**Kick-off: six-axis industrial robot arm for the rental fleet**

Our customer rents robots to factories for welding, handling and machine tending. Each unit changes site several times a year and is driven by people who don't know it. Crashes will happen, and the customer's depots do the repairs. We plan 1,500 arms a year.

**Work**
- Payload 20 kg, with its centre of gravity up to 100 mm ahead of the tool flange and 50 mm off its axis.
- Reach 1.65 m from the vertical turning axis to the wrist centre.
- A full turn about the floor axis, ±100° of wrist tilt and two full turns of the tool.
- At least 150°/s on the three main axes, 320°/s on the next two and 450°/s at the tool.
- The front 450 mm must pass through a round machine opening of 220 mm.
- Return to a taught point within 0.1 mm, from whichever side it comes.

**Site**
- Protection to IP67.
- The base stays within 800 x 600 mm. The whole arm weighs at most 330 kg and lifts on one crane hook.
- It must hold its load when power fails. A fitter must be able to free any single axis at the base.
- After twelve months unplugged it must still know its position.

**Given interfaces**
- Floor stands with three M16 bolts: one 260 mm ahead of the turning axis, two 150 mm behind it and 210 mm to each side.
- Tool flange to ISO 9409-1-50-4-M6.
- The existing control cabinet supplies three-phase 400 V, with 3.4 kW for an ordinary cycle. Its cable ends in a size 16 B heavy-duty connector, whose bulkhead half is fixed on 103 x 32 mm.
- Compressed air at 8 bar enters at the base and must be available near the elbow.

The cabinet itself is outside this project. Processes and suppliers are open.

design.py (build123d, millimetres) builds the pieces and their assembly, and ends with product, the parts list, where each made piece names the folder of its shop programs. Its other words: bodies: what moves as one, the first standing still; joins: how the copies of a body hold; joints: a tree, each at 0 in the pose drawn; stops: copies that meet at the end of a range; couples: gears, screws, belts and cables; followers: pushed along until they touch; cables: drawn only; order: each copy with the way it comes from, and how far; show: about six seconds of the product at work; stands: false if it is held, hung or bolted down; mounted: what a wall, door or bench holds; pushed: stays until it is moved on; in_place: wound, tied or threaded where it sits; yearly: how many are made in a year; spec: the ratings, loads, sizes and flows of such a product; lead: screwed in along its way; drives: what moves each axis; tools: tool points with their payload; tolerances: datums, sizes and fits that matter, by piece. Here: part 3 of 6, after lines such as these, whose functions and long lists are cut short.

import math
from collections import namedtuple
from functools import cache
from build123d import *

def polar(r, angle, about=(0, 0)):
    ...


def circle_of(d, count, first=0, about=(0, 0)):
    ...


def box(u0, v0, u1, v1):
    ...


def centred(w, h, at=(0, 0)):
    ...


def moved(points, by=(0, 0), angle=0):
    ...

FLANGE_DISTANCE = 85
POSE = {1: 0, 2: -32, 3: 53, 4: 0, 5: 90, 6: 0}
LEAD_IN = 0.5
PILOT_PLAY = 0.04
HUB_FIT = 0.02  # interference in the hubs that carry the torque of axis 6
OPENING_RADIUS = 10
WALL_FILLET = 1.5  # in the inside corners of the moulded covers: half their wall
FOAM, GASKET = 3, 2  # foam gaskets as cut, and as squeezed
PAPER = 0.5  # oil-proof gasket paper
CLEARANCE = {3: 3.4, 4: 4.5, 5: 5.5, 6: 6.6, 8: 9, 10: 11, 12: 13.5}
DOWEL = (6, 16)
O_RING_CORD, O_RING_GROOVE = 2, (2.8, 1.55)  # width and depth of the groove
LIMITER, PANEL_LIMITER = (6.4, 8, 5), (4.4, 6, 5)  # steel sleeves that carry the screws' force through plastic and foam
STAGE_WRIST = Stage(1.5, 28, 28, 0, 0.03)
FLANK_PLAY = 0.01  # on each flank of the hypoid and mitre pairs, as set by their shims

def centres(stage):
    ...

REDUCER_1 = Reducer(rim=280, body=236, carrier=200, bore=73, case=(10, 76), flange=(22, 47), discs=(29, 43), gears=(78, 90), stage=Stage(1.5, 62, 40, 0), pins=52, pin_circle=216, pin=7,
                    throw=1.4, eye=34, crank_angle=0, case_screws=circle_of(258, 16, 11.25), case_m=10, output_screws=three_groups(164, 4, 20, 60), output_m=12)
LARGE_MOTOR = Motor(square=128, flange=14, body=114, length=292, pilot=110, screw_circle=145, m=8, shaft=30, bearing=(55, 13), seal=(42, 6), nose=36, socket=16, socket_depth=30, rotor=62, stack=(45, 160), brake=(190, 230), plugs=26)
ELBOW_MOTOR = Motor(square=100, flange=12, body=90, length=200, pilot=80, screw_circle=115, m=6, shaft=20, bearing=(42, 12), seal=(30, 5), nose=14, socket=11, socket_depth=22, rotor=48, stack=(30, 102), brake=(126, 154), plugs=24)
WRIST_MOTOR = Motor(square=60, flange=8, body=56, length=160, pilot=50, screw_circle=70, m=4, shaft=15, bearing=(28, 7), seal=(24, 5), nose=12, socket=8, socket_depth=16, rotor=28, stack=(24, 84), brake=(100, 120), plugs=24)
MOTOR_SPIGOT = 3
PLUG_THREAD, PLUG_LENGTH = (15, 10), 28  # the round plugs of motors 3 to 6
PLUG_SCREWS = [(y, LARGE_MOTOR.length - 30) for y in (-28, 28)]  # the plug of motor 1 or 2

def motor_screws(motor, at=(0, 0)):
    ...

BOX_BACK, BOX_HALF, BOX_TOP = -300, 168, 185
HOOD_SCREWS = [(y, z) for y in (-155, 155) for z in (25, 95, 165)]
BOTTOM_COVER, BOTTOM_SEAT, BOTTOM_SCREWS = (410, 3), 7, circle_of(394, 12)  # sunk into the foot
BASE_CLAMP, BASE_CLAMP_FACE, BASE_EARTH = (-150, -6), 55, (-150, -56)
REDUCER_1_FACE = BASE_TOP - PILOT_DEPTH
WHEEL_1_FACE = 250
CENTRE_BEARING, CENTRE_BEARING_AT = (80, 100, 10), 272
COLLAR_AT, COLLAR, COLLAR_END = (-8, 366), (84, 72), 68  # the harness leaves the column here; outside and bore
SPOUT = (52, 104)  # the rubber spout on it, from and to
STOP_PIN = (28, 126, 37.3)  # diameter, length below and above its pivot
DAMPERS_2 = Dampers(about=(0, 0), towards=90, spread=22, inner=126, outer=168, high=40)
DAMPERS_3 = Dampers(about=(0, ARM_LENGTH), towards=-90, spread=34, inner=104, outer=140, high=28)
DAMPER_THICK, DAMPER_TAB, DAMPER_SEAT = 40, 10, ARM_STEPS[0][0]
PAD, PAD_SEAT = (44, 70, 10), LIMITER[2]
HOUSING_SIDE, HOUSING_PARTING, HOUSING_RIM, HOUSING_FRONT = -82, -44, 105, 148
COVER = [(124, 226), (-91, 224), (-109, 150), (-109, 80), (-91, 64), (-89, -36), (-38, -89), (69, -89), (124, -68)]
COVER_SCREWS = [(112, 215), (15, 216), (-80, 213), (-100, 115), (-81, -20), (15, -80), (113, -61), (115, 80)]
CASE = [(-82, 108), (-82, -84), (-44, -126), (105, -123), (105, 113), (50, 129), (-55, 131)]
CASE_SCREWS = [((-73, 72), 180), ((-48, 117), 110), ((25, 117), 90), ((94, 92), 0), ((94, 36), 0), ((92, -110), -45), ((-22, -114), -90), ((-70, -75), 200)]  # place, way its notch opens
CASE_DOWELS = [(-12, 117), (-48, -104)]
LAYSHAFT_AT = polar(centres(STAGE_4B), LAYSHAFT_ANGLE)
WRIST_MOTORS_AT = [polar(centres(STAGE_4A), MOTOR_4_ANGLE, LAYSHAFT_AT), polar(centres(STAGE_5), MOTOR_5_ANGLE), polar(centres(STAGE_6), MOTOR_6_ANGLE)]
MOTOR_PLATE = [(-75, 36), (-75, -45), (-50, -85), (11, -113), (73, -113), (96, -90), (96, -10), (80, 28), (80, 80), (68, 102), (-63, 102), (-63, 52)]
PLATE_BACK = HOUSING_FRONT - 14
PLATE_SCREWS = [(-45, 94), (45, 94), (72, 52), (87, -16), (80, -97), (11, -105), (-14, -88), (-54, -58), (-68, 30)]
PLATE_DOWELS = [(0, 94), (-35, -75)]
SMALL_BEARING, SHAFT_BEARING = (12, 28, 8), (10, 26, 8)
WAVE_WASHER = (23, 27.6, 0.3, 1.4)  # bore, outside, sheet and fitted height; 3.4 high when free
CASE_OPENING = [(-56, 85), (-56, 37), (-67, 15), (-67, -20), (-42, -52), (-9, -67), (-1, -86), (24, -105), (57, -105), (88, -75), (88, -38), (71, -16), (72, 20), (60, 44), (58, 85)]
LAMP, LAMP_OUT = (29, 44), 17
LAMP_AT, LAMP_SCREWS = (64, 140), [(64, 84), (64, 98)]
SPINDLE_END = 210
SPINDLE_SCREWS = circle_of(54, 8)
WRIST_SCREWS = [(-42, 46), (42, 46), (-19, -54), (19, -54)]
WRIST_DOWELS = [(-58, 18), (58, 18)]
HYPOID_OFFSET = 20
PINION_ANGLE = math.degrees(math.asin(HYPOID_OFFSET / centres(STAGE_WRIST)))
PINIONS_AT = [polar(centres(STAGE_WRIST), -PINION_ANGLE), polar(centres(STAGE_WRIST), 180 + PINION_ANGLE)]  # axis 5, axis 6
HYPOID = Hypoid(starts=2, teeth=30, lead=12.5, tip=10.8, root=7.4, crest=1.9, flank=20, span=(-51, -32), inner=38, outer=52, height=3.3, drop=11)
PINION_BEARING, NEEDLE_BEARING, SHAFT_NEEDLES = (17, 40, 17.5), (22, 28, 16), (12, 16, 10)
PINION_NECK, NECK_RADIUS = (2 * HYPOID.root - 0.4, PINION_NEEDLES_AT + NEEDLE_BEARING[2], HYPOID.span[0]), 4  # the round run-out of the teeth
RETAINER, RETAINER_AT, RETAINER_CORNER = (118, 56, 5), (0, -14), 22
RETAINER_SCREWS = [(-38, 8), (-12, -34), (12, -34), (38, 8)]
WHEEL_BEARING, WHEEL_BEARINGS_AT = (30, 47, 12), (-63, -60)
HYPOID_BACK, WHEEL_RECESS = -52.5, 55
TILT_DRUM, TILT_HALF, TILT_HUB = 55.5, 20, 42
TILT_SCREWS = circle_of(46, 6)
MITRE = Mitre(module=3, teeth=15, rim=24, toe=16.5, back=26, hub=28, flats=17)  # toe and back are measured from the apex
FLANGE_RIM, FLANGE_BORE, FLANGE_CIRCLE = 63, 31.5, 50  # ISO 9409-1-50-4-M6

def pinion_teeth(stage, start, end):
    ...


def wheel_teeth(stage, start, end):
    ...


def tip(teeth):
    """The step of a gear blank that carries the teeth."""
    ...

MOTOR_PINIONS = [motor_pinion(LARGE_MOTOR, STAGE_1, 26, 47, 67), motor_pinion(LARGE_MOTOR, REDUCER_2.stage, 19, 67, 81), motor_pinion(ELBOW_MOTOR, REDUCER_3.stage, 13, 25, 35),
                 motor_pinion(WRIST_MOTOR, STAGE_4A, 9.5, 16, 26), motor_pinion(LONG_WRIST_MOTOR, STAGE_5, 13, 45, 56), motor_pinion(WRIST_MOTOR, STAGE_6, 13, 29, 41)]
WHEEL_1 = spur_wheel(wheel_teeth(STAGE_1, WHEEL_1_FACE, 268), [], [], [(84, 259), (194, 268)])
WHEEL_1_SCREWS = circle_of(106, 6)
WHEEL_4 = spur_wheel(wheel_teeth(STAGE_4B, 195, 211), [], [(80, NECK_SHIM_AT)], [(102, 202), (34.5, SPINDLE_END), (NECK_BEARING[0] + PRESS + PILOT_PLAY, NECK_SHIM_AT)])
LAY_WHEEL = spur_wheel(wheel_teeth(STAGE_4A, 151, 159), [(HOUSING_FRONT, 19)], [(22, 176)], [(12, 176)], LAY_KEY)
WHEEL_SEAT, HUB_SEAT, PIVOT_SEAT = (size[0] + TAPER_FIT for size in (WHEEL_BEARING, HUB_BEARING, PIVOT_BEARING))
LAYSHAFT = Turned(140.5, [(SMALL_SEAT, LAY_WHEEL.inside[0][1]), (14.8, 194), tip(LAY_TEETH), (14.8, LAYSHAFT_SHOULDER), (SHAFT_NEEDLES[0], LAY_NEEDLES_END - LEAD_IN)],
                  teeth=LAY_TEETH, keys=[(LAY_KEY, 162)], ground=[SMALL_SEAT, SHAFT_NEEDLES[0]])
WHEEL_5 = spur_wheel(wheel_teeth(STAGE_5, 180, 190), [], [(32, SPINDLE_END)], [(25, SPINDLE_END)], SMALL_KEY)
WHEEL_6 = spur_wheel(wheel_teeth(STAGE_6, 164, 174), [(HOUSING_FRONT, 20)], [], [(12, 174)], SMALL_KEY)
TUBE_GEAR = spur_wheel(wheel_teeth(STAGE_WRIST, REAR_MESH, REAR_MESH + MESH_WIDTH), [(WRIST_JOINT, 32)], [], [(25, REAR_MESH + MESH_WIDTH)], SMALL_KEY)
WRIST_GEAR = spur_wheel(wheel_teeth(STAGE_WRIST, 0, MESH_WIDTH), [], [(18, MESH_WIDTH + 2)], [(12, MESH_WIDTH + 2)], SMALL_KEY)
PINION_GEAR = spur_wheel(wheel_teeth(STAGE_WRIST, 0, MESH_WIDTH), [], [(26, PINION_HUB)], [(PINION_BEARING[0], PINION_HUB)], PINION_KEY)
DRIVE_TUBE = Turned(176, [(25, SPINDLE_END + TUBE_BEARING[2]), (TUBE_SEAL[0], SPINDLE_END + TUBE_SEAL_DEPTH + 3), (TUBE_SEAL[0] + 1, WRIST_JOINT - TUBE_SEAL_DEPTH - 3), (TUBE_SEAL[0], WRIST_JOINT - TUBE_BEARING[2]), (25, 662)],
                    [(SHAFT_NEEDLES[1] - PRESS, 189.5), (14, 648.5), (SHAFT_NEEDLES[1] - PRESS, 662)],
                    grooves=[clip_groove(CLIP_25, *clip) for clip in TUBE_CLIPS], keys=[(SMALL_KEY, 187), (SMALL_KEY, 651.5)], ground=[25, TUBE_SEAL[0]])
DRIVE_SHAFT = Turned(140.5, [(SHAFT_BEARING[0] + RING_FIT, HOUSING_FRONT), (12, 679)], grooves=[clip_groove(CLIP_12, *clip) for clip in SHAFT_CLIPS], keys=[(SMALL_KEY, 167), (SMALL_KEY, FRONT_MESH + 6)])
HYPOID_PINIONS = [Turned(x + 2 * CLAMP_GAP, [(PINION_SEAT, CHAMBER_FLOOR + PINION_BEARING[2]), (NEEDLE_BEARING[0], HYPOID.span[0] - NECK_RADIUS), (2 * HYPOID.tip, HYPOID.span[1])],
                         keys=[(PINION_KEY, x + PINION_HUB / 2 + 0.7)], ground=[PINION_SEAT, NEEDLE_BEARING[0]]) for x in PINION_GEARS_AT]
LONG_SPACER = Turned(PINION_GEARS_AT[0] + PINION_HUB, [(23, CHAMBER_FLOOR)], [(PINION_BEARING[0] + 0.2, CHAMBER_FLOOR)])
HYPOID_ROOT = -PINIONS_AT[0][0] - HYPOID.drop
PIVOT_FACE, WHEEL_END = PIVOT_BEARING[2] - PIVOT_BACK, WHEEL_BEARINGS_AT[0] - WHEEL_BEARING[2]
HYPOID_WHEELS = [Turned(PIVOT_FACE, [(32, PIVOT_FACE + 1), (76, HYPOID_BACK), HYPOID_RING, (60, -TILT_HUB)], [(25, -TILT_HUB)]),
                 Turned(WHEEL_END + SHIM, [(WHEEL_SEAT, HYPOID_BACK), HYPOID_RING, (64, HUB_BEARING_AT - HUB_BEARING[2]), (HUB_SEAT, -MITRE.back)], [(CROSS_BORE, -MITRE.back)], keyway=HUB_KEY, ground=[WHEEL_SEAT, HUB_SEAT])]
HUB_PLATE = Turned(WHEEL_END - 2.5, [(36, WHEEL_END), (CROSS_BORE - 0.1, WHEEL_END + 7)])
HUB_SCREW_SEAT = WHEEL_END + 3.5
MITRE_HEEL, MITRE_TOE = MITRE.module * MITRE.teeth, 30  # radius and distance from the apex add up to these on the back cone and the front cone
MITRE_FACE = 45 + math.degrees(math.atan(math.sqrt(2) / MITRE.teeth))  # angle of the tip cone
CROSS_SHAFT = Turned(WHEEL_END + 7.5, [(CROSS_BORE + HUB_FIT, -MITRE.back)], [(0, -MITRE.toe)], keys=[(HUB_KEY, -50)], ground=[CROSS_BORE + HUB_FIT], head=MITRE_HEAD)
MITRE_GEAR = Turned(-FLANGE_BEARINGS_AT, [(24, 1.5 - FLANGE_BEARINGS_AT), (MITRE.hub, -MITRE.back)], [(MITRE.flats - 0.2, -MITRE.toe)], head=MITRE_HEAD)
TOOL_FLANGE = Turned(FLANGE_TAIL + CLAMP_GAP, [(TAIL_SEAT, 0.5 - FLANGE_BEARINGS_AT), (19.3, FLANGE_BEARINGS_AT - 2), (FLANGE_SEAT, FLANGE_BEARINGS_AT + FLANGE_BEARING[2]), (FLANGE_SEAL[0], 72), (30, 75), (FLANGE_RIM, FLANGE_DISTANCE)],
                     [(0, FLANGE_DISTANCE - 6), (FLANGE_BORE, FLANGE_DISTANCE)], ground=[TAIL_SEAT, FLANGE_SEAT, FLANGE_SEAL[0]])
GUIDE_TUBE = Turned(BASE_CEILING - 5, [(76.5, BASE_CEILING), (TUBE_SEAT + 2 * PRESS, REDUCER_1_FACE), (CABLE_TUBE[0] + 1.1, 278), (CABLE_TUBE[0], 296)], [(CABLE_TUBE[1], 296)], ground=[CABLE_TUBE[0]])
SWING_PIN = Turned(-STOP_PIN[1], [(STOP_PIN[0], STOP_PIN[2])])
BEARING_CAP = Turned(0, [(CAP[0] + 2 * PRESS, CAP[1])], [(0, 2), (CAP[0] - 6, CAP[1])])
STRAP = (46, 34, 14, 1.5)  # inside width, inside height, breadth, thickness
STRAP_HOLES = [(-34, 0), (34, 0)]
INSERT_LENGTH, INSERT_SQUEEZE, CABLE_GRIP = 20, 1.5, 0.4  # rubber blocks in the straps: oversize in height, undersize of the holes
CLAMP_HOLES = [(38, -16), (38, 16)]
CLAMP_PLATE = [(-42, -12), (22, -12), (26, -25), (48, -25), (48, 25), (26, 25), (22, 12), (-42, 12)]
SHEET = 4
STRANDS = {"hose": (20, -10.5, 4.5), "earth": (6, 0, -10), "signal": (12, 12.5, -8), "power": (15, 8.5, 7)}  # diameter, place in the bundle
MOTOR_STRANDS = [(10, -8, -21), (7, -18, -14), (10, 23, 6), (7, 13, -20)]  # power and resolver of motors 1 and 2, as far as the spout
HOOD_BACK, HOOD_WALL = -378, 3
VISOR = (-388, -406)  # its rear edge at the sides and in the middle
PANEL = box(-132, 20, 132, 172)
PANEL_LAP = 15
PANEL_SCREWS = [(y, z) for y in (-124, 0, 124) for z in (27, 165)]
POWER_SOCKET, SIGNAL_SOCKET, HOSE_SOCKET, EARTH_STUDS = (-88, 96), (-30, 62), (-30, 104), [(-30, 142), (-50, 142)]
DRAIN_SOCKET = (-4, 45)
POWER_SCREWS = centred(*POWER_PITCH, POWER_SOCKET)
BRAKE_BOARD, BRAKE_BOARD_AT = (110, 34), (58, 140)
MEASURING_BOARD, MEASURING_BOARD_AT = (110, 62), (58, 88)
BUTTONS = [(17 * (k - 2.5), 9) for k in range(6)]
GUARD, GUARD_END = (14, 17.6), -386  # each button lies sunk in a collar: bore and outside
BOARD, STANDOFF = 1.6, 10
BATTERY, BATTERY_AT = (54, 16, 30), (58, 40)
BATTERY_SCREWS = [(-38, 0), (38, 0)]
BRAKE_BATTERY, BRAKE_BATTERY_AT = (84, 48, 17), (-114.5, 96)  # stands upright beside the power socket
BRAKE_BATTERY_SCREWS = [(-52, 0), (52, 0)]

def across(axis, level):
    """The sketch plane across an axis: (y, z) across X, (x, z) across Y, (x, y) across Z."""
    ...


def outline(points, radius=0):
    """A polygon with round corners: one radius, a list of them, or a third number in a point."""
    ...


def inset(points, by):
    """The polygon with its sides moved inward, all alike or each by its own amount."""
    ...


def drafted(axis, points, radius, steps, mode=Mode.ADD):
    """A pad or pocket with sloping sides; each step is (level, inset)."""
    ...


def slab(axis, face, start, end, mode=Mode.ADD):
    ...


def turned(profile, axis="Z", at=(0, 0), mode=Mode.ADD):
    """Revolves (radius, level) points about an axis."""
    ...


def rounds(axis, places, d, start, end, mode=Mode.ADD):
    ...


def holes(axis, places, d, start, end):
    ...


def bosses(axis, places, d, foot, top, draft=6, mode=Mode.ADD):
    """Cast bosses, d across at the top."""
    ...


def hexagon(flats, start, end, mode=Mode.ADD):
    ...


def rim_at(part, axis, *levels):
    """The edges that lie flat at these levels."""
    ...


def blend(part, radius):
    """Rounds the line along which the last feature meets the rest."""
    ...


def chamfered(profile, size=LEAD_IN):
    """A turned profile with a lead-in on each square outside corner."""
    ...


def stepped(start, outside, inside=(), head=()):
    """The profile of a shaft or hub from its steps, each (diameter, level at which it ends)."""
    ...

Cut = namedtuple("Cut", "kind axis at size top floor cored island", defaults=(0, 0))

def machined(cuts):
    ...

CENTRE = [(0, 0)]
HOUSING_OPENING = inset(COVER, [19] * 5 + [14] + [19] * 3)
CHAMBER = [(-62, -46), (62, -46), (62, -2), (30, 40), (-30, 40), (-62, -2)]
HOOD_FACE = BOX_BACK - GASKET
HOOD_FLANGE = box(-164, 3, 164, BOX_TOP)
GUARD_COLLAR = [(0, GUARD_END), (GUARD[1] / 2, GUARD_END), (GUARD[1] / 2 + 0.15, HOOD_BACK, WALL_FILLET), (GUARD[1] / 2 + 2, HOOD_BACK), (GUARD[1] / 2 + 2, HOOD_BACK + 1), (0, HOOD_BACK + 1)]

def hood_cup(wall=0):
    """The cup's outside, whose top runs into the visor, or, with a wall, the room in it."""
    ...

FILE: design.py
def make_connector_hood():
    with BuildPart() as visor:
        half = [(160.4, BOX_TOP - 4.4), (160.4, BOX_TOP - 22), (164, BOX_TOP - 22), (164, BOX_TOP)]
        drafted("X", half + [(-y, z) for y, z in half[::-1]], [1, 0.5, 0.5, 1] * 2, [(HOOD_FACE, 0), (VISOR[1], 1)])
        with BuildSketch(Plane.XY.offset(BOX_TOP - 10)):
            with BuildLine():
                edge = ThreePointArc((VISOR[0], -170), (VISOR[1] + 0.5, 0), (VISOR[0], 170))
                Polyline(edge @ 1, (HOOD_FACE - 1, 170), (HOOD_FACE - 1, -170), edge @ 0)
            make_face()
        extrude(amount=20, mode=Mode.INTERSECT)
    with BuildPart() as hood:
        drafted("X", HOOD_FLANGE, [6, 6, 1, 1], [(HOOD_FACE, -0.3), (HOOD_FACE - HOOD_WALL, -0.25)])
        add(visor.part)
        add(hood_cup())
        blend(hood, WALL_FILLET)
        add(hood_cup(HOOD_WALL), mode=Mode.SUBTRACT)
        slab("X", outline(inset(PANEL, PANEL_LAP), 6), HOOD_BACK, HOOD_BACK + HOOD_WALL, Mode.SUBTRACT)
        buttons = moved(BUTTONS, BRAKE_BOARD_AT)
        slab("X", outline(box(buttons[0][0] - 12, buttons[0][1] - 12, *PANEL[2]), 6), HOOD_BACK, HOOD_BACK + HOOD_WALL)
        for at in buttons:
            turned(GUARD_COLLAR, "X", at)
        bosses("X", buttons, GUARD[0] - 0.4, GUARD_END, HOOD_BACK + HOOD_WALL, 1, Mode.SUBTRACT)
        holes("X", PANEL_SCREWS, PANEL_LIMITER[1], HOOD_BACK, HOOD_BACK + HOOD_WALL)
        holes("X", HOOD_SCREWS, LIMITER[1], HOOD_FACE, HOOD_FACE - HOOD_WALL)
    return hood.part


# Flat gaskets: the outline and the opening, each (corners, radius), and holes as (diameter, places)
Gasket = namedtuple("Gasket", "thick edge opening holes")
COVER_GASKET = Gasket(FOAM, (COVER, 16), (HOUSING_OPENING, OPENING_RADIUS), [(LIMITER[1], COVER_SCREWS)])
HOOD_GASKET = Gasket(FOAM, (HOOD_FLANGE, 6), (box(-146, 14, 146, BOX_TOP - 13), OPENING_RADIUS), [(LIMITER[1], HOOD_SCREWS)])
PANEL_GASKET = Gasket(FOAM, (PANEL, 6), (inset(PANEL, PANEL_LAP), 6), [(PANEL_LIMITER[1], PANEL_SCREWS)])
CASE_GASKET = Gasket(PAPER, (CASE, 12), (CASE_OPENING, 8), [(CLEARANCE[8], [at for at, _ in CASE_SCREWS]), (CLEARANCE[6], PLATE_SCREWS + PLATE_DOWELS + CASE_DOWELS)])
WRIST_GASKET = Gasket(PAPER, (centred(135, 123), 37), (CHAMBER, 14), [(8.4, WRIST_SCREWS), (CLEARANCE[6], WRIST_DOWELS)])


def flat_gasket(gasket):
    """Drawn as cut; foam lies in the faces that squeeze it."""
    with BuildPart() as sheet:
        slab("Z", outline(*gasket.edge), 0, gasket.thick)
        slab("Z", outline(*gasket.opening), 0, gasket.thick, Mode.SUBTRACT)
        for d, places in gasket.holes:
            holes("Z", places, d, 0, gasket.thick)
    return sheet.part


def make_cover_gasket():
    return flat_gasket(COVER_GASKET)


def make_hood_gasket():
    return flat_gasket(HOOD_GASKET)


def make_panel_gasket():
    return flat_gasket(PANEL_GASKET)


def make_case_gasket():
    return flat_gasket(CASE_GASKET)


def make_wrist_gasket():
    return flat_gasket(WRIST_GASKET)


def damper(pair):
    """A block with a tab for its screw; x points away from the axis."""
    half, end = DAMPER_THICK / 2, DAMPER_TAB + pair.outer - pair.inner
    with BuildPart() as block:
        drafted("Z", [(DAMPER_TAB, -half), (end, -half), (end + 6, 0), (end, half), (DAMPER_TAB, half)], 4, [(0, 0), (pair.high, 0.5)])
        fillet(rim_at(block, "Z", pair.high), 2)
        drafted("Z", box(-8, -9, DAMPER_TAB + 8, 9), 6, [(0, 0), (PAD_SEAT, 0.2)])
        holes("Z", CENTRE, LIMITER[1] - 0.2, 0, PAD_SEAT)
        bosses("Z", [((DAMPER_TAB + end) / 2, 0)], 7, pair.high, 0, 1, Mode.SUBTRACT)  # softens the first touch
    return block.part


def make_damper():
    return damper(DAMPERS_2)


def make_elbow_damper():
    return damper(DAMPERS_3)


def cable_holes(strands, start, end):
    for d, side, out in strands:
        bosses("Y", [(side, out)], d - CABLE_GRIP, end, start, 0.5, Mode.SUBTRACT)


def cable_insert(corners, strands):
    """A rubber block, slit to each hole so that the cables can be laid in; the strap squeezes it shut."""
    half = INSERT_LENGTH / 2
    with BuildPart() as block:
        drafted("Y", corners, 2, [(-half, -0.2), (half, 0)])
        cable_holes(strands, -half, half)
        for _, side, out in strands:
            slit = moved(box(0, -0.3, 40, 0.3), (side, out), math.degrees(math.atan2(out, side)))
            drafted("Y", slit, 0, [(-half, 0), (half, -0.2)], Mode.SUBTRACT)
    return block.part


def make_strap_insert():
    return cable_insert(centred(STRAP[0], STRAP[1] + INSERT_SQUEEZE), STRANDS.values())


def make_base_insert():
    return cable_insert(centred(56 + INSERT_SQUEEZE, STRAP[0], (3, BASE_CLAMP[1])), [*STRANDS.values(), *MOTOR_STRANDS])


SPOUT_ROOM = [(0, SPOUT[0]), (COLLAR[0] / 2, SPOUT[0]), (COLLAR[0] / 2 - 0.4, COLLAR_END + 1), (32, SPOUT[1] - 8, 2), (0, SPOUT[1] - 8)]
SPOUT_NECK = COLLAR[0] / 2 + 3.5


def make_cable_spout():
    """Shuts the column, and with it the cable tube and the base, round each cable."""
    with BuildPart() as spout:
        turned([(0, SPOUT[0]), (SPOUT_NECK + 0.3, SPOUT[0]), (SPOUT_NECK, COLLAR_END + 2, 6), (34, SPOUT[1], 3), (0, SPOUT[1])], "Y")
        turned(SPOUT_ROOM, "Y", mode=Mode.SUBTRACT)
        cable_holes([*STRANDS.values(), *MOTOR_STRANDS], SPOUT_ROOM[-1][1], SPOUT[1])
    return spout.part


def make_pad():
    with BuildPart() as pad:
        drafted("Z", centred(*PAD[:2]), 7, [(0, 0), (PAD[2], 1)])
        fillet(rim_at(pad, "Z", PAD[2]), 2)
        turned([(0, 0), (LIMITER[1] / 2 - 0.1, 0), (LIMITER[1] / 2 - 0.1, PAD_SEAT), (6.5, PAD_SEAT), (7, PAD[2]), (0, PAD[2])], mode=Mode.SUBTRACT)
    return pad.part


# ======== Gears and shafts ========

def involute(module, count, shift, backlash):
    """Radius and half the tooth's angle, at six places from the root to the tip."""
    pressure, pitch = math.radians(20), module * count / 2
    base, root, top = pitch * math.cos(pressure), pitch + module * (shift - 1.25), pitch + module * (shift + 1)
    roll = lambda r: math.sqrt(max((r / base) ** 2 - 1, 0))
    half = (module * (math.pi / 2 + 2 * shift * math.tan(pressure)) - backlash) / (2 * pitch) + math.tan(pressure) - pressure
    radii = [base * math.hypot(1, roll(root) + (roll(top) - roll(root)) * k / 4) for k in range(5)]
    return [(r, math.degrees(half - roll(r) + math.atan(roll(r)))) for r in [root] + radii]


def toothed(flank_points, count):
    """The outline of a gear, with a tooth on +x; each flank is one arc on large wheels and two on small ones."""
    edges, (root, root_half) = [], flank_points[0]
    for k in range(count):
        angle = 360 * k / count
        rising, falling = ([polar(r, angle + side * half) for r, half in flank_points] for side in (-1, 1))
        for side in (rising, falling):
            edges += [Edge.make_three_point_arc(*arc) for arc in ([side[1::2]] if count >= 45 else [side[1:4], side[3:]])]
            edges += [Edge.make_line(*side[:2])] if math.dist(*side[:2]) > 1e-6 else []
        edges.append(Edge.make_three_point_arc(rising[-1], polar(flank_points[-1][0], angle), falling[-1]))
        edges.append(Edge.make_three_point_arc(falling[0], polar(root, angle + 180 / count), polar(root, angle + 360 / count - root_half)))
    return Face(Wire(edges))


def gear_outline(module, count, shift, backlash):
    return toothed(involute(module, count, shift, backlash), count)


def profile_of(piece):
    """The turned profile; the ends of teeth stay square."""
    profile = stepped(piece.start, piece.outside, piece.inside, piece.head)
    if piece.teeth:
        r = tip(piece.teeth)[0] / 2
        profile = [(r if abs(x - r + LEAD_IN) < 1e-6 else x, z) for x, z in profile if abs(x - r) > 1e-6]
    return profile


def shaft(piece):
    """A turned piece with its teeth, grooves, keyseats and keyway."""
    end = piece.outside[-1][1]
    with BuildPart() as part:
        turned(profile_of(piece))
        for root, low, high in piece.grooves:
            turned(box(root / 2, low, root, high), mode=Mode.SUBTRACT)
        for key, level in piece.keys:
            floor = key_floor(piece, key, level)
            with BuildSketch(across("X", floor)):
                with Locations((0, level)):
                    SlotOverall(key.length, key.width, rotation=90)
            extrude(amount=key.shaft + 1, mode=Mode.SUBTRACT)
        if piece.keyway:
            half = piece.keyway.width / 2
            slab("Z", outline(box(0, -half, piece.inside[0][0] / 2 + piece.keyway.hub, half)), piece.start, end, Mode.SUBTRACT)
        if piece.teeth:
            gaps = Face(Wire.make_circle(tip(piece.teeth)[0]), [gear_outline(*piece.teeth[:4]).outer_wire()])
            slab("Z", gaps, *piece.teeth[4:], Mode.SUBTRACT)
    return part.part


def key_floor(piece, key, level):
    return next(d for d, end in piece.outside if end > level) / 2 - key.shaft


def make_motor_1_pinion():
    return shaft(MOTOR_PINIONS[0])


def make_motor_2_pinion():
    return shaft(MOTOR_PINIONS[1])


def make_motor_3_pinion():
    return shaft(MOTOR_PINIONS[2])


def make_motor_4_pinion():
    return shaft(MOTOR_PINIONS[3])


def make_motor_5_pinion():
    return shaft(MOTOR_PINIONS[4])


def make_motor_6_pinion():
    return shaft(MOTOR_PINIONS[5])


def make_layshaft():
    return shaft(LAYSHAFT)


def make_layshaft_wheel():
    return shaft(LAY_WHEEL)


def make_axis_5_wheel():
    return shaft(WHEEL_5)


def make_axis_6_wheel():
    return shaft(WHEEL_6)


def make_tube_gear():
    return shaft(TUBE_GEAR)


def make_wrist_gear():
    return shaft(WRIST_GEAR)


def make_drive_tube():
    return shaft(DRIVE_TUBE)


def make_drive_shaft():
    return shaft(DRIVE_SHAFT)


def make_pinion_gear():
    return shaft(PINION_GEAR)


def make_long_spacer():
    return shaft(LONG_SPACER)


def make_hub_plate():
    return drilled(HUB_PLATE, HUB_PLATE_CUTS)


def make_bearing_cap():
    return shaft(BEARING_CAP)


def meshed(count, phase, other, direction):
    """Where a tooth of the other gear stands, if that gear lies in this direction."""
    return direction + 180 + 180 / other - (phase - direction) * count / other


KEYS_UP = 90
PINION_PHASE = meshed(STAGE_WRIST.pinion, KEYS_UP, STAGE_WRIST.wheel, -PINION_ANGLE)
THREAD_START = HYPOID.span[0] - NECK_RADIUS  # the middle of a groove, on +x
THREAD_PITCH = HYPOID.lead / HYPOID.starts
MITRE_PHASE = 180 / MITRE.teeth


def thread_half(radius):
    """Half the thickness of the hypoid pinion's tooth, along its axis."""
    return HYPOID.crest / 2 + (HYPOID.tip - radius) * math.tan(math.radians(HYPOID.flank))


def end_thread(piece, m):
    """For the screw that clamps a shaft's gear and bearing."""
    return [Cut("tap", "Z", CENTRE, m, piece.start, piece.start + 14)]


def hypoid_pinion(piece, hand):
    groove = [(r, side * (THREAD_PITCH / 2 - thread_half(r))) for r, side in ((HYPOID.root, -1), (HYPOID.tip + 0.5, -1), (HYPOID.tip + 0.5, 1), (HYPOID.root, 1))]
    with BuildPart() as one_turn:
        with BuildLine():
            Helix(HYPOID.lead, HYPOID.lead, HYPOID.root, lefthand=hand < 0)
        sweep(Plane.XZ * outline(groove), is_frenet=True)
    with BuildPart() as pinion:
        add(shaft(piece))
        root, low, high = PINION_NECK
        turned([(root / 2, low, NECK_RADIUS), (root, low), (root, high), (root / 2, high, NECK_RADIUS)], mode=Mode.SUBTRACT)
        machined(end_thread(piece, 8))
        for start in range(HYPOID.starts):
            for turn in range(3):
                add(Pos(0, 0, THREAD_START + turn * HYPOID.lead) * Rot(0, 0, 360 * start / HYPOID.starts) * one_turn.part, mode=Mode.SUBTRACT)
    return pinion.part


def make_hypoid_pinion_5():
    return hypoid_pinion(HYPOID_PINIONS[0], 1)


def make_hypoid_pinion_6():
    return hypoid_pinion(HYPOID_PINIONS[1], -1)


@cache
def swept_gap(radius, height):
    """The angles between which the pinion's tooth sweeps through its wheel, at a radius and a height above the root."""
    p, ratio, angles = HYPOID.lead / (2 * math.pi), HYPOID.teeth / HYPOID.starts, []
    down = height - HYPOID.drop
    reach = math.sqrt((HYPOID.drop + 0.1) ** 2 - down ** 2)
    for k in range(-60, 61):
        aside = reach * k / 60
        y = aside - HYPOID_OFFSET
        x = -math.sqrt(radius ** 2 - y ** 2)
        crest = THREAD_START + 2.5 * THREAD_PITCH + p * (math.atan2(down, aside) + math.radians(90 - PINION_PHASE))
        half = thread_half(math.hypot(aside, down)) + FLANK_PLAY
        angles += [math.degrees(math.atan2(y, x) - (x - crest + side * half) / (ratio * p)) for side in (-1, 1)]
    return min(angles), max(angles)


def hypoid_flank(radius, height, side, hand, turn):
    """A point on one flank (side 0 or 1) of the first gap; the flank is the envelope of the pinion's tooth."""
    return polar(radius, hand * (swept_gap(radius, height)[side] + POSE[5]) + turn)


GAP_HEIGHTS = [0, 0.3, 0.7, 1.4, 2.4, HYPOID.height + 0.2]
GAP_RADII = [HYPOID.inner - 1.5 + (HYPOID.outer - HYPOID.inner + 3) * k / 6 for k in range(7)]


def hypoid_wheel(piece, hand, turn):
    layers = []
    for height in GAP_HEIGHTS:
        a, b = ([Vector(*hypoid_flank(r, height, side, hand, turn)) for r in GAP_RADII] for side in (0, 1))
        flanks = [Edge.make_spline(points, parameters=list(range(7))) for points in (a, b[::-1])]
        layers.append(across("Z", HYPOID_ROOT + height) * Face(Wire([flanks[0], Edge.make_line(a[-1], b[-1]), flanks[1], Edge.make_line(b[0], a[0])])))
    with BuildPart() as gap:
        loft(layers, ruled=True)
    with BuildPart() as wheel:
        add(shaft(piece))
        machined([hypoid_relief(piece)])
        with PolarLocations(0, HYPOID.teeth):
            add(gap.part, mode=Mode.SUBTRACT)
    return wheel.part


def hypoid_relief(piece):
    hub = next(d for d, end in piece.outside if end > HYPOID_ROOT + HYPOID.height)
    return Cut("mill", "Z", CENTRE, 2 * HYPOID.inner, HYPOID_ROOT + HYPOID.height, HYPOID_ROOT - 0.3, island=hub + 0.6)


TILT_SCREW_SEAT = 48
HYPOID_WHEEL_CUTS = [Cut("spot", "Z", TILT_SCREWS, 11, PIVOT_FACE + 1, -TILT_SCREW_SEAT), Cut("drill", "Z", TILT_SCREWS, CLEARANCE[6], -TILT_SCREW_SEAT, -TILT_HUB)]
BEARING_RECESS = Cut("mill", "Z", CENTRE, WHEEL_RECESS, HYPOID_BACK, WHEEL_BEARINGS_AT[1] + WHEEL_BEARING[2], island=WHEEL_SEAT)


def make_hypoid_wheel_5():
    with BuildPart() as wheel:
        add(hypoid_wheel(HYPOID_WHEELS[0], 1, 0))
        machined(HYPOID_WHEEL_CUTS)
    return wheel.part

def make_hypoid_wheel_6():
    with BuildPart() as wheel:
        add(hypoid_wheel(HYPOID_WHEELS[1], -1, -MITRE_PHASE))
        machined([BEARING_RECESS])
    return wheel.part


PITCH_RAY = Plane((0, 0, 0), (0, 1, 0), (1, 0, -1))  # its z runs from the apex along the middle of the first gap
MITRE_CONE = MITRE_HEEL / math.sqrt(2)


def mitre_flank(distance):
    """A spherical involute from the base cone to beyond the tip, across the pitch ray at this distance from the apex."""
    base = math.asin(math.sin(math.pi / 4) * math.cos(math.radians(20)))
    roll = lambda cone: math.acos(math.cos(math.radians(cone)) / math.cos(base))
    unwound = lambda s: s / math.sin(base) - math.atan(math.tan(s) / math.sin(base))
    points = []
    for k in range(7):
        s = roll(MITRE_FACE + 0.5) * k / 6
        cone, half = math.acos(math.cos(s) * math.cos(base)), math.pi / (2 * MITRE.teeth) + FLANK_PLAY / MITRE_HEEL + unwound(s) - unwound(roll(45))
        ray = PITCH_RAY.to_local_coords(Vector(*polar(math.sin(cone), math.degrees(half)), -math.cos(cone)))
        points.append(ray * (distance / ray.Z))
    return points


def mitre_gap(distance):
    """The edges of a tooth gap: two flanks and a fully rounded root."""
    right = mitre_flank(distance)
    left = [Vector(-p.X, p.Y, p.Z) for p in right]
    flanks = [Edge.make_three_point_arc(*side[k:k + 3]) for side in (right, left) for k in (0, 2, 4)]
    return [PITCH_RAY * edge for edge in (Edge.make_tangent_arc(right[0], right[0] - right[1], left[0]), *flanks, Edge.make_line(right[-1], left[-1]))]


def mitre(piece):
    """Straight bevel teeth that run to the apex."""
    with BuildPart() as gap:
        loft([Face(Wire(mitre_gap(share * MITRE_CONE))) for share in (0.6, 1.1)], ruled=True)
    with BuildPart() as gear:
        add(shaft(piece))
        with PolarLocations(0, MITRE.teeth):
            add(gap.part, mode=Mode.SUBTRACT)
    return gear.part


def make_mitre_gear():
    with BuildPart() as gear:
        add(mitre(MITRE_GEAR))
        hexagon(MITRE.flats, MITRE_GEAR.start, -MITRE.toe, Mode.SUBTRACT)
    return gear.part


WHEEL_1_CUTS = [Cut("drill", "Z", WHEEL_1_SCREWS, CLEARANCE[6], WHEEL_1.inside[0][1], WHEEL_1.start)]
WHEEL_4_CUTS = [Cut("drill", "Z", SPINDLE_SCREWS, CLEARANCE[6], SPINDLE_END, WHEEL_4.inside[0][1])]
STOP_PIN_CUTS = [Cut("drill", "X", CENTRE, CLEARANCE[10], STOP_PIN[0] / 2, -STOP_PIN[0] / 2)]
HUB_PLATE_CUTS = [Cut("spot", "Z", CENTRE, 11, HUB_PLATE.start, HUB_SCREW_SEAT), Cut("drill", "Z", CENTRE, CLEARANCE[6], HUB_SCREW_SEAT, HUB_PLATE.outside[-1][1])]
TOOL_FLANGE_CUTS = [
    Cut("tap", "Z", circle_of(FLANGE_CIRCLE, 4, 45), 6, FLANGE_DISTANCE, FLANGE_DISTANCE - 10),
    Cut("ream", "Z", [(0, FLANGE_CIRCLE / 2)], 6, FLANGE_DISTANCE, FLANGE_DISTANCE - 10),
    *end_thread(TOOL_FLANGE, 6),
]


def drilled(piece, cuts):
    with BuildPart() as part:
        add(shaft(piece))
        machined(cuts)
    return part.part


def make_axis_1_wheel():
    return drilled(WHEEL_1, WHEEL_1_CUTS)


def make_axis_4_wheel():
    return drilled(WHEEL_4, WHEEL_4_CUTS)


def make_cable_tube():
    return shaft(GUIDE_TUBE)


def make_cross_shaft():
    with BuildPart() as part:
        add(mitre(CROSS_SHAFT))
        machined(end_thread(CROSS_SHAFT, 6))
    return part.part


def make_stop_pin():
    return drilled(SWING_PIN, STOP_PIN_CUTS)


def make_tool_flange():
    with BuildPart() as flats:
        rounds("Z", CENTRE, MITRE.hub, MITRE_GEAR.start, -MITRE.toe)
        hexagon(MITRE.flats + HUB_FIT, MITRE_GEAR.start, -MITRE.toe, Mode.SUBTRACT)
    with BuildPart() as flange:
        add(drilled(TOOL_FLANGE, TOOL_FLANGE_CUTS))
        add(flats.part, mode=Mode.SUBTRACT)
    return flange.part


PLATE_BEARING_AT = HOUSING_FRONT - SMALL_BEARING[2]
MOTOR_PLATE_CUTS = [
    Cut("seat", "X", CENTRE, SHAFT_BEARING[1], HOUSING_FRONT, PLATE_BEARING_AT),
    Cut("seat", "X", [LAYSHAFT_AT], SMALL_BEARING[1], HOUSING_FRONT, PLATE_BEARING_AT - WAVE_WASHER[3]),
    Cut("spot", "X", CENTRE, 22, PLATE_BEARING_AT, PLATE_BEARING_AT - 1),
    Cut("seat", "X", WRIST_MOTORS_AT, WRIST_MOTOR.pilot, HOUSING_FRONT, PLATE_BACK - 0.5),
    Cut("tap", "X", [hole for at in WRIST_MOTORS_AT for hole in motor_screws(WRIST_MOTOR, at)], WRIST_MOTOR.m, PLATE_BACK, PLATE_BACK + 9.5),
    Cut("drill", "X", PLATE_SCREWS, CLEARANCE[6], HOUSING_FRONT, PLATE_BACK),
    Cut("ream", "X", PLATE_DOWELS, DOWEL[0], HOUSING_FRONT, PLATE_BACK),
]


def make_motor_plate():
    with BuildPart() as plate:
        slab("X", outline(MOTOR_PLATE, 11), PLATE_BACK, HOUSING_FRONT)
        machined(MOTOR_PLATE_CUTS)
    return plate.part


# ======== Sheet metal and boards ========

# A bent strip: the corners of its underside in (x, z), its breadth and thickness, and its holes as (leg, place along x or z, diameter).
Strip = namedtuple("Strip", "path breadth thick holes")


def hat(wide, high, breadth, thick, screws, m, on_top=()):
    foot = screws[1][0] + 7
    return Strip([(-foot, 0), (-wide / 2, 0), (-wide / 2, high), (wide / 2, high), (wide / 2, 0), (foot, 0)], breadth, thick, [(0, screws[0][0], CLEARANCE[m]), (4, screws[1][0], CLEARANCE[m]), *on_top])


CABLE_STRAP = hat(*STRAP, STRAP_HOLES, 4, [(2, x, CLEARANCE[4]) for x in (-8, 8)])
BATTERY_STRAP = hat(BATTERY[0] + 0.4, BATTERY[1], 20, 1.5, BATTERY_SCREWS, 4)
BRAKE_BATTERY_STRAP = hat(BRAKE_BATTERY[0] + 0.4, BRAKE_BATTERY[1], 10, 1.5, BRAKE_BATTERY_SCREWS, 4)
BRAKE_BATTERY_LIPS = Strip([(side * (BRAKE_BATTERY[2] / 2 + 0.2), BRAKE_BATTERY[1] - down) for side, down in ((-1, 10), (-1, 0), (1, 0), (1, 10))], 16, 1.5, [])
LAMP_BRACKET = Strip([(LAMP_SCREWS[0][1] - 9, 0), (LAMP_AT[1], 0), (LAMP_AT[1], 2 * LAMP_OUT)], 32, 3, [*((0, z, CLEARANCE[6]) for _, z in LAMP_SCREWS), (1, LAMP_OUT, 12.5)])


def bent(strip):
    path, t = strip.path, strip.thick
    normals = [Vector(a[1] - b[1], b[0] - a[0]).normalized() for a, b in zip(path, path[1:])]
    shifts = [normals[0], *(a + b for a, b in zip(normals, normals[1:])), normals[-1]]
    turns = [0, *(a.cross(b).Z for a, b in zip(normals, normals[1:])), 0]
    under = [(*p, abs(turn) * t * (1.5 + turn / 2)) for p, turn in zip(path, turns)]
    over = [(x + n.X * t, z + n.Y * t, abs(turn) * t * (1.5 - turn / 2)) for (x, z), n, turn in zip(path, shifts, turns)]
    with BuildPart() as part:
        slab("Y", outline(under + over[::-1]), -strip.breadth / 2, strip.breadth / 2)
        for leg, at, d in strip.holes:
            x, z = path[leg]
            if z == path[leg + 1][1]:
                holes("Z", [(at, 0)], d, z - t, z + t)
            else:
                holes("X", [(0, at)], d, x - t, x + t)
    return part.part


def make_cable_strap():
    return bent(CABLE_STRAP)


def make_battery_strap():
    return bent(BATTERY_STRAP)


def make_brake_battery_strap():
    """Two pairs of lips keep the battery from sliding out sideways."""
    with BuildPart() as strap:
        add(bent(BRAKE_BATTERY_STRAP))
        for x in (-28, 28):
            add(Pos(x, 0, 0) * Rot(0, 0, 90) * bent(BRAKE_BATTERY_LIPS))
    return strap.part


def make_lamp_bracket():
    return bent(LAMP_BRACKET)


def make_clamp_plate():
    with BuildPart() as plate:
        slab("Z", outline(CLAMP_PLATE, 3), 0, SHEET)
        holes("Z", CLAMP_HOLES, CLEARANCE[6], 0, SHEET)
        holes("Z", STRAP_HOLES, 4, 0, SHEET)
    return plate.part


def make_bottom_cover():
    with BuildPart() as cover:
        rounds("Z", CENTRE, BOTTOM_COVER[0], 0, BOTTOM_COVER[1])
        holes("Z", BOTTOM_SCREWS, CLEARANCE[6], 0, BOTTOM_COVER[1])
    return cover.part


def make_bearing_retainer():
    """One plate takes the thrust of both hypoid pinions."""
    wide, high, thick = RETAINER
    with BuildPart() as retainer:
        slab("Z", outline(centred(wide, high, RETAINER_AT), RETAINER_CORNER), 0, thick)
        holes("Z", PINIONS_AT, PINION_BEARING[1] - 6, 0, thick)
        holes("Z", CENTRE, 22, 0, thick)
        holes("Z", RETAINER_SCREWS, CLEARANCE[5], 0, thick)
    return retainer.part


def board_holes(size, at=(0, 0)):
    return centred(size[0] - 9, size[1] - 9, at)


PANEL_THREADS = {3: board_holes(BRAKE_BOARD, BRAKE_BOARD_AT) + board_holes(MEASURING_BOARD, MEASURING_BOARD_AT), 4: PANEL_SCREWS + POWER_SCREWS + moved(BATTERY_SCREWS, BATTERY_AT) + moved(BRAKE_BATTERY_SCREWS, BRAKE_BATTERY_AT, 90)}


def make_connector_panel():
    with BuildPart() as panel:
        slab("Z", outline(PANEL, 6), 0, SHEET)
        slab("Z", outline(centred(36, 86, POWER_SOCKET), 3), 0, SHEET, Mode.SUBTRACT)  # cut-out for a size 16 B bulkhead housing
        holes("Z", [SIGNAL_SOCKET, HOSE_SOCKET], 25.4, 0, SHEET)
        holes("Z", [DRAIN_SOCKET], 12.4, 0, SHEET)
        holes("Z", moved(BUTTONS, BRAKE_BOARD_AT) + EARTH_STUDS, CLEARANCE[6], 0, SHEET)
        for m, places in PANEL_THREADS.items():
            holes("Z", places, m, 0, SHEET)
    return panel.part


def circuit_board(size):
    with BuildPart() as board:
        slab("Z", outline(centred(*size)), 0, BOARD)
        holes("Z", board_holes(size), 3.2, 0, BOARD)
    return board.part


def make_brake_release_board():
    return circuit_board(BRAKE_BOARD)


def make_measurement_board():
    return circuit_board(MEASURING_BOARD)


# ======== Bought units: reducers and motors ========

def disc_thickness(unit):
    return unit.discs[1] - unit.discs[0] - 1


def disc_room(unit):
    return unit.discs[0] - 1, unit.discs[1] + disc_thickness(unit) + 1


def crank_places(unit, turn=0):
    return circle_of(2 * centres(unit.stage), 3, unit.crank_angle + turn)


def output_holes(unit):
    """The output screws, seen from the reducer's input side."""
    return [(u, -v) for u, v in unit.output_screws]


def raceways(unit, play):
    """The line between case and carrier, with the two rows of the main bearing."""
    r, (low, high) = unit.carrier / 2 + play, disc_room(unit)
    return [[(r, z - 3), (r - 3, z), (r, z + 3)] for z in (low - 5, high + 5)]


def reducer_case(unit):
    r, body, (low, high), (front, rear) = unit.carrier / 2 + 0.05, (unit.body - PILOT_PLAY) / 2, disc_room(unit), raceways(unit, 0.05)
    seat = unit.flange[1]
    groove = [(body, seat + 3), (body - O_RING_GROOVE[1], seat + 3), (body - O_RING_GROOVE[1], seat + 3 + O_RING_GROOVE[0]), (body, seat + 3 + O_RING_GROOVE[0])]
    outside = [(body, unit.case[0], 2), (body, unit.flange[0]), (unit.rim / 2, unit.flange[0], 1), (unit.rim / 2, seat), (body, seat), *groove, (body, unit.case[1], 1)]
    inside = [(r, unit.case[0]), *front, (r, low), (unit.pin_circle / 2, low), (unit.pin_circle / 2, high), (r, high), *rear, (r, unit.case[1])]
    with BuildPart() as case:
        turned(outside + inside[::-1])
        rounds("Z", circle_of(unit.pin_circle, unit.pins, unit.crank_angle), unit.pin, low, high)
        holes("Z", unit.case_screws, CLEARANCE[unit.case_m], *unit.flange)
        holes("Z", moved(unit.case_screws[::len(unit.case_screws) // 2], angle=-2.5 * 360 / len(unit.case_screws)), unit.case_m, *unit.flange)  # for jacking screws
    return case.part


def reducer_carrier(unit):
    r, bore, (low, high), (front, rear) = (unit.carrier - PILOT_PLAY) / 2, unit.bore / 2, disc_room(unit), raceways(unit, -PILOT_PLAY / 2)
    with BuildPart() as carrier:
        turned([(bore, 0), (r, 0, 1), *front, (r, low), (bore, low)])
        rounds("Z", crank_places(unit, 60), unit.eye - 2 * unit.throw - 1, low, high)
        turned([(bore, high), (r, high), *rear, (r, unit.case[1]), (bore, unit.case[1])])
        holes("Z", crank_places(unit), unit.eye * 0.6 + 0.1, low - 12, unit.case[1])
        holes("Z", output_holes(unit), unit.output_m, 0, low - 3)
        if unit.bore:
            holes("Z", CENTRE, CENTRE_BEARING[0] + 2.1, unit.case[1] - 10, unit.case[1])
    return carrier.part


def reducer_crank(unit):
    with BuildPart() as crank:
        rounds("Z", CENTRE, unit.eye * 0.6, disc_room(unit)[0] - 11.9, unit.gears[0])
        for level, way in zip(unit.discs, (1, -1)):
            rounds("Z", [(way * unit.throw, 0)], unit.eye - 0.1, level, level + disc_thickness(unit))
        slab("Z", gear_outline(*wheel_teeth(unit.stage, 0, 0)[:4]), *unit.gears)
    return crank.part


def reducer_disc(unit):
    lobes, steps = [], 10 * (unit.pins - 1)
    for k in range(steps):
        pin, throw = Vector(*polar(unit.pin_circle / 2, 360 * k / steps)), Vector(*polar(unit.throw, 360 * k * unit.pins / steps))
        lobes.append(pin - throw - (pin - throw * unit.pins).normalized() * (unit.pin / 2 + 0.08))
    with BuildPart() as disc:
        with BuildSketch():
            with BuildLine():
                Spline(*lobes, periodic=True)
            make_face()
            Circle(unit.bore / 2 + 8, mode=Mode.SUBTRACT)
            with PolarLocations(centres(unit.stage), 6):
                Circle(unit.eye / 2, mode=Mode.SUBTRACT)
        extrude(amount=disc_thickness(unit))
    return disc.part


def make_centre_gear():
    unit, face, bearing = REDUCER_1, WHEEL_1_FACE - REDUCER_1_FACE, CENTRE_BEARING_AT - REDUCER_1_FACE
    end = bearing + CENTRE_BEARING[2]
    with BuildPart() as gear:
        turned(stepped(unit.case[1] - 9.9, [(CENTRE_BEARING[0] + 2, face - 10), (122, face), (WHEEL_1.inside[0][0] - PILOT_PLAY, bearing), (CENTRE_BEARING[0], end)]))
        slab("Z", gear_outline(*pinion_teeth(unit.stage, 0, 0)[:4]), *unit.gears)
        holes("Z", CENTRE, unit.bore, 0, end)
        holes("Z", WHEEL_1_SCREWS, 6, face - 10, face)
    return gear.part


def octagon(wide, corner):
    """A square with its corners cut off at this distance from the middle."""
    return [p for k in range(4) for p in moved([(wide / 2, wide / 2 - corner * math.sqrt(2)), (wide / 2, corner * math.sqrt(2) - wide / 2)], angle=90 * k)]


def motor_bore(motor):
    return motor.body * 0.88


def motor_bearings_at(motor):
    return motor.flange + 4 - motor.bearing[1], motor.brake[0] - 2 - motor.bearing[1]


def motor_sockets(motor):
    """The power and the resolver socket; z points the way that the cable leaves."""
    side = motor.body / 2
    x, z, way = {LARGE_MOTOR: (side, -30, (1, 0, 0)), ELBOW_MOTOR: (side + 12, -45, (0, 0, -1)), WRIST_MOTOR: (0, 0, (0, 0, 1))}[motor]
    return [Location(Plane((x, y, motor.length + z), z_dir=way)) for y in (-motor.plugs / 2, motor.plugs / 2)]


def plug_nose(play):
    """Keyed by its slanted ends."""
    return outline(moved(inset([(-20, -8), (20, -8), (17, 8), (-17, 8)], -play), (0, PLUG_SCREWS[0][1])), 3)


def make_large_motor_plug():
    side = LARGE_MOTOR.body / 2
    with BuildPart() as plug:
        slab("X", outline(centred(64, 30, (0, PLUG_SCREWS[0][1])), 12), side, side + 5)
        slab("X", plug_nose(0), side - 4.5, side)
        for socket in motor_sockets(LARGE_MOTOR):
            with BuildSketch(Plane(socket)):
                Circle(8)
            extrude(amount=PLUG_LENGTH)
            with BuildSketch(Plane(socket).offset(PLUG_LENGTH - 13)):
                RegularPolygon(11, 6)
            extrude(amount=10)
        holes("X", PLUG_SCREWS, CLEARANCE[4], side, side + 5)
    return plug.part


def make_motor_plug():
    with BuildPart() as plug:
        turned(stepped(2, [(19, 14), (16, 22), (12, PLUG_LENGTH)], [PLUG_THREAD, (0, PLUG_LENGTH)]))
    return plug.part


def motor_housing(motor):
    side, corner, ribbed = motor.body / 2, motor.screw_circle / 2 - motor.m - 1.5, (motor.flange + 8, motor.length * 0.74)
    with BuildPart() as housing:
        slab("Z", outline(centred(motor.square, motor.square), motor.m * 1.4), 0, motor.flange)
        rounds("Z", CENTRE, motor.pilot - PILOT_PLAY, -MOTOR_SPIGOT, 0)
        turned(box(motor.pilot / 2, 0, motor.pilot / 2 + O_RING_GROOVE[0], O_RING_GROOVE[1]), mode=Mode.SUBTRACT)
        drafted("Z", octagon(motor.body, corner), 3, [(motor.flange, 0), (motor.length - 5, 0), (motor.length - 4, 1), (motor.length - 3, 0), (motor.length, 0.5)])
        if motor != LARGE_MOTOR:
            with Locations(*motor_sockets(motor)):
                Cylinder(PLUG_THREAD[0] / 2, PLUG_THREAD[1], align=(Align.CENTER, Align.CENTER, Align.MIN))
        if motor == ELBOW_MOTOR:
            slab("X", outline(centred(2 * motor.plugs + 2, 30, (0, motor.length - 30)), 5), side - 1, side + 22)
        if motor == LARGE_MOTOR:
            slab("X", plug_nose(0.1), side - 5, side, Mode.SUBTRACT)
            holes("X", PLUG_SCREWS, 4, side - 7, side)
            drafted("X", centred(54, 20, (0, motor.length - 19)), 5, [(-side, 0), (4 - side, 3)], Mode.SUBTRACT)
            for y in (-33, 33):
                slab("X", outline(centred(17, 7, (y, motor.flange / 2)), 2), -motor.square / 2, 3 - motor.square / 2, Mode.SUBTRACT)
            grooves = [moved(centred(6, 2.4, (side, 5 * (n + 0.5) * way)), angle=90 * k) for k in range(4) for n in range(2 * (k % 2), 6) for way in (-1, 1)]
            extrude([across("Z", ribbed[0]) * outline(groove) for groove in grooves], ribbed[1] - ribbed[0], dir=(0, 0, 1), mode=Mode.SUBTRACT)
            bosses("Z", circle_of(2 * corner - 13, 4, 45), 6, motor.length, motor.length + 2.5, 25)  # screws of the lid
        holes("Z", CENTRE, motor_bore(motor), motor.flange + 4, motor.length - 10)
        front, rear = motor_bearings_at(motor)
        rounds("Z", CENTRE, motor_bore(motor), rear, motor.brake[0])  # rear bearing shield
        holes("Z", CENTRE, motor.bearing[0], front, rear + motor.bearing[1])
        holes("Z", CENTRE, motor.bearing[0] - 5, front - 0.5, rear + motor.bearing[1] + 0.5)
        holes("Z", CENTRE, motor.shaft + 0.4, -MOTOR_SPIGOT, motor.length - 10)
        holes("Z", CENTRE, motor.seal[0], -MOTOR_SPIGOT, motor.seal[1] - MOTOR_SPIGOT)  # a lip seal keeps the gearbox's oil from winding and brake
        holes("Z", motor_screws(motor), CLEARANCE[motor.m], 0, motor.flange)
    return housing.part


def motor_stator(motor):
    bore, outer, (low, high) = motor.rotor / 2 + 0.7, motor_bore(motor) / 2, motor.stack
    head = motor.rotor / 5
    with BuildPart() as stator:
        turned([(bore, low), (bore + 2, low), (bore + 2, low - head, 2), (outer - 3, low - head, 2), (outer - 3, low), (outer, low),
                (outer, high), (outer - 3, high), (outer - 3, high + head, 2), (bore + 2, high + head, 2), (bore + 2, high), (bore, high)])
    return stator.part


def motor_rotor(motor):
    (low, high), middle, end = motor.stack, sum(motor.brake) / 2, motor.brake[1]
    steps = [(motor.shaft, motor.flange + 4), (motor.shaft * 1.2, low), (motor.rotor, high), (motor.shaft * 1.2, motor_bearings_at(motor)[1]),
             (motor.shaft, middle - 2), (motor.rotor * 1.2, middle + 2), (motor.shaft, end + 16)]
    with BuildPart() as rotor:
        turned(stepped(-motor.nose, steps))
        holes("Z", CENTRE, motor.socket, -motor.nose, motor.socket_depth - motor.nose)
    return rotor.part


def motor_brake(motor):
    middle = sum(motor.brake) / 2
    with BuildPart() as brake:
        turned(box(motor.shaft / 2 + 2, motor.brake[0], motor_bore(motor) / 2 - 3, motor.brake[1]))
        holes("Z", CENTRE, motor.rotor * 1.2 + 2, middle - 2.2, middle + 2.2)
    return brake.part


def motor_resolver(motor):
    with BuildPart() as resolver:
        turned(box(motor.shaft / 2 + 0.5, motor.brake[1], motor.shaft / 2 + 12, motor.brake[1] + 16))
    return resolver.part


# ======== Bought standard parts ========

@cache
def cap_screw(m, length):
    """ISO 4762."""
    head, key = {3: (5.5, 2.5), 4: (7, 3), 5: (8.5, 4), 6: (10, 5), 8: (13, 6), 10: (16, 8), 12: (18, 10)}[m]
    with BuildPart() as screw:
        turned([(0, -length), (m / 2 - 0.5, -length), (m / 2, 0.5 - length), (m / 2, 0), (head / 2, 0), (head / 2, 0.9 * m), (head / 2 - 0.1 * m, m), (0, m)])
        hexagon(key, 0.45 * m, m, Mode.SUBTRACT)
    return screw.part


@cache
def button_screw(m, length):
    """ISO 7380."""
    head, key = {4: (7.6, 2.5), 5: (9.5, 3), 6: (10.5, 4), 8: (14, 5)}[m]
    with BuildPart() as screw:
        turned([(0, -length), (m / 2, -length), (m / 2, 0), (head / 2, 0), (head / 2, 0.1 * m), (0.55 * m, 0.55 * m, m / 3), (0, 0.55 * m)])
        hexagon(key, 0.15 * m, m, Mode.SUBTRACT)
    return screw.part


def ring(bore, outside, width):
    with BuildPart() as washer:
        turned(box(bore / 2, 0, outside / 2, width))
    return washer.part


def ball_track(size):
    """The radius of the balls' circle, their diameter, and the level of each row."""
    bore, outside, width = size
    ball = (outside - bore) / 4
    return (bore + outside) / 4, ball, [width / 4, 3 * width / 4] if width > 2.5 * ball else [width / 2]


def ball_race(size, inner, outer):
    track, ball, rows = ball_track(size)
    with BuildPart() as race:
        turned(chamfered(box(inner, 0, outer, size[2]), 0.04 * size[2]))
        with Locations(*[(0, 0, z) for z in rows]):
            Torus(track, 0.52 * ball, mode=Mode.SUBTRACT)
    return race.part


def ball_outer(size):
    track, ball, _ = ball_track(size)
    return ball_race(size, track + 0.3 * ball, size[1] / 2)


def ball_inner(size):
    track, ball, _ = ball_track(size)
    return ball_race(size, size[0] / 2, track - 0.3 * ball)


def ball_cage(size):
    track, ball, rows = ball_track(size)
    with BuildPart() as balls:
        turned(box(track - 0.175 * ball, rows[0] - 0.2 * ball, track + 0.175 * ball, rows[-1] + 0.6 * ball))
        with Locations(*[(0, 0, z) for z in rows]), PolarLocations(track, round(3.67 * track / ball)):
            Sphere(ball / 2)
    return balls.part


def taper_outer(size):
    bore, outside, width = size
    wall = (outside - bore) / 2
    with BuildPart() as cup:
        turned([(outside / 2 - 0.42 * wall, 0), (outside / 2, 0, 0.6), (outside / 2, 0.78 * width), (outside / 2 - 0.14 * wall, 0.78 * width)])
    return cup.part


def taper_inner(size):
    """The inner ring with its rollers."""
    bore, outside, width = size
    wall = (outside - bore) / 2
    low, high = (Vector(bore / 2 + wall * (0.58 + 0.28 * t) - 0.03, 0, 0.78 * width * t) for t in (0.1, 0.92))
    radii, taper = (0.2 * wall, 0.23 * wall), math.degrees(math.asin(0.03 * wall / (high - low).length))
    along = (high - low).normalized().rotate(Axis.Y, -taper)
    with BuildPart() as roller:
        with Locations(Plane(low + along.rotate(Axis.Y, -90) * radii[0], (0, 1, 0), along)):
            Cone(*radii, (high - low).dot(along), align=(Align.CENTER, Align.CENTER, Align.MIN))
    with BuildPart() as cone:
        turned([(bore / 2 + a * wall, b * width) for a, b in [(0, 0), (0.22, 0), (0.45, 0.86), (0.45, 1), (0, 1)]])
        with PolarLocations(0, round(0.85 * math.pi * low.X / radii[1] - 2)):
            add(roller.part)
    return cone.part


HK2216_BORE = 22  # shaft diameter, inside the needles
HK2216_OD = 28  # outside diameter, once pressed in
HK2216_L = 16  # width
HK2216_NEEDLE = 2  # needle diameter
HK2216_N = 29  # needles
HK2216_WALL = 1.0  # cup wall


def make_hk2216_cup():
    with BuildPart() as cup:
        Cylinder(HK2216_OD / 2, HK2216_L)
        fillet(cup.edges().filter_by(GeomType.CIRCLE), 0.8 * HK2216_WALL)  # drawn and rolled over
        Cylinder(HK2216_OD / 2 - HK2216_WALL, HK2216_L - 2 * HK2216_WALL, mode=Mode.SUBTRACT)
        Cylinder(HK2216_BORE / 2 + 0.2 * HK2216_NEEDLE, HK2216_L, mode=Mode.SUBTRACT)  # the lips keep the cage in
    return Pos(0, 0, HK2216_L / 2) * cup.part


def make_hk2216_needles():
    middle, room = (HK2216_BORE + HK2216_NEEDLE) / 2, HK2216_L - 2 * HK2216_WALL
    with BuildPart() as needles:
        Cylinder(middle + 0.25 * HK2216_NEEDLE, room - 0.2)  # the cage
        Cylinder(middle - 0.2 * HK2216_NEEDLE, room, mode=Mode.SUBTRACT)
        with PolarLocations(middle, HK2216_N):
            Cylinder(HK2216_NEEDLE / 2 - 0.01, room - 0.4 * HK2216_NEEDLE - 0.6)
    return Pos(0, 0, HK2216_L / 2) * needles.part


HK1210_BORE = 12  # shaft diameter, inside the needles
HK1210_OD = 16  # outside diameter, once pressed in
HK1210_L = 10  # width
HK1210_NEEDLE = 1.5  # needle diameter
HK1210_N = 22  # needles
HK1210_WALL = 0.5  # cup wall


def make_hk1210_cup():
    with BuildPart() as cup:
        Cylinder(HK1210_OD / 2, HK1210_L)
        fillet(cup.edges().filter_by(GeomType.CIRCLE), 0.8 * HK1210_WALL)  # drawn and rolled over
        Cylinder(HK1210_OD / 2 - HK1210_WALL, HK1210_L - 2 * HK1210_WALL, mode=Mode.SUBTRACT)
        Cylinder(HK1210_BORE / 2 + 0.2 * HK1210_NEEDLE, HK1210_L, mode=Mode.SUBTRACT)  # the lips keep the cage in
    return Pos(0, 0, HK1210_L / 2) * cup.part


def make_hk1210_needles():
    middle, room = (HK1210_BORE + HK1210_NEEDLE) / 2, HK1210_L - 2 * HK1210_WALL
    with BuildPart() as needles:
        Cylinder(middle + 0.25 * HK1210_NEEDLE, room - 0.2)  # the cage
        Cylinder(middle - 0.2 * HK1210_NEEDLE, room, mode=Mode.SUBTRACT)
        with PolarLocations(middle, HK1210_N):
            Cylinder(HK1210_NEEDLE / 2 - 0.01, room - 0.4 * HK1210_NEEDLE - 0.6)
    return Pos(0, 0, HK1210_L / 2) * needles.part


def lip_seal(size):
    """DIN 3760 A; the air side lies on z = 0."""
    bore, outside, width = size
    shape = [(0.93, 0), (1, 0.1), (1, 0.9), (0.93, 1), (0.72, 1), (0.72, 0.28), (0.3, 0.28), (0.38, 0.66), (0.3, 0.95), (0.2, 0.95), (0, 0.72), (0.18, 0.28), (0.2, 0)]
    with BuildPart() as seal:
        turned([(bore / 2 + a * (outside - bore) / 2, b * width) for a, b in shape])
    return seal.part


def o_ring(bore, cord=O_RING_CORD):
    """Drawn free; it stands proud of its groove by what it is squeezed."""
    with BuildPart() as seal:
        Torus((bore + cord) / 2, cord / 2)
    return seal.part


def circlip(clip):
    r, aside = clip.groove / 2, (clip.gap + clip.lug_width) / 2
    eye = math.sqrt((r + clip.lug - clip.eye) ** 2 - aside ** 2)
    with BuildPart() as part:
        with BuildSketch() as flat:
            with Locations((0, 0.2 * clip.back)):
                Circle(r + 0.8 * clip.back)
            with Locations((-aside, -0.6 * r), (aside, -0.6 * r)):
                Rectangle(clip.lug_width, r + clip.lug, align=(Align.CENTER, Align.MAX))
            Circle(r + clip.lug, mode=Mode.INTERSECT)
            Circle(r, mode=Mode.SUBTRACT)
            Rectangle(clip.gap, r + 2 * clip.lug, align=(Align.CENTER, Align.MAX), mode=Mode.SUBTRACT)
            fillet(flat.vertices(), 0.15 * clip.back)
            with Locations((-aside, -eye), (aside, -eye)):
                Circle(clip.eye / 2, mode=Mode.SUBTRACT)
        extrude(amount=clip.thick)
    return part.part
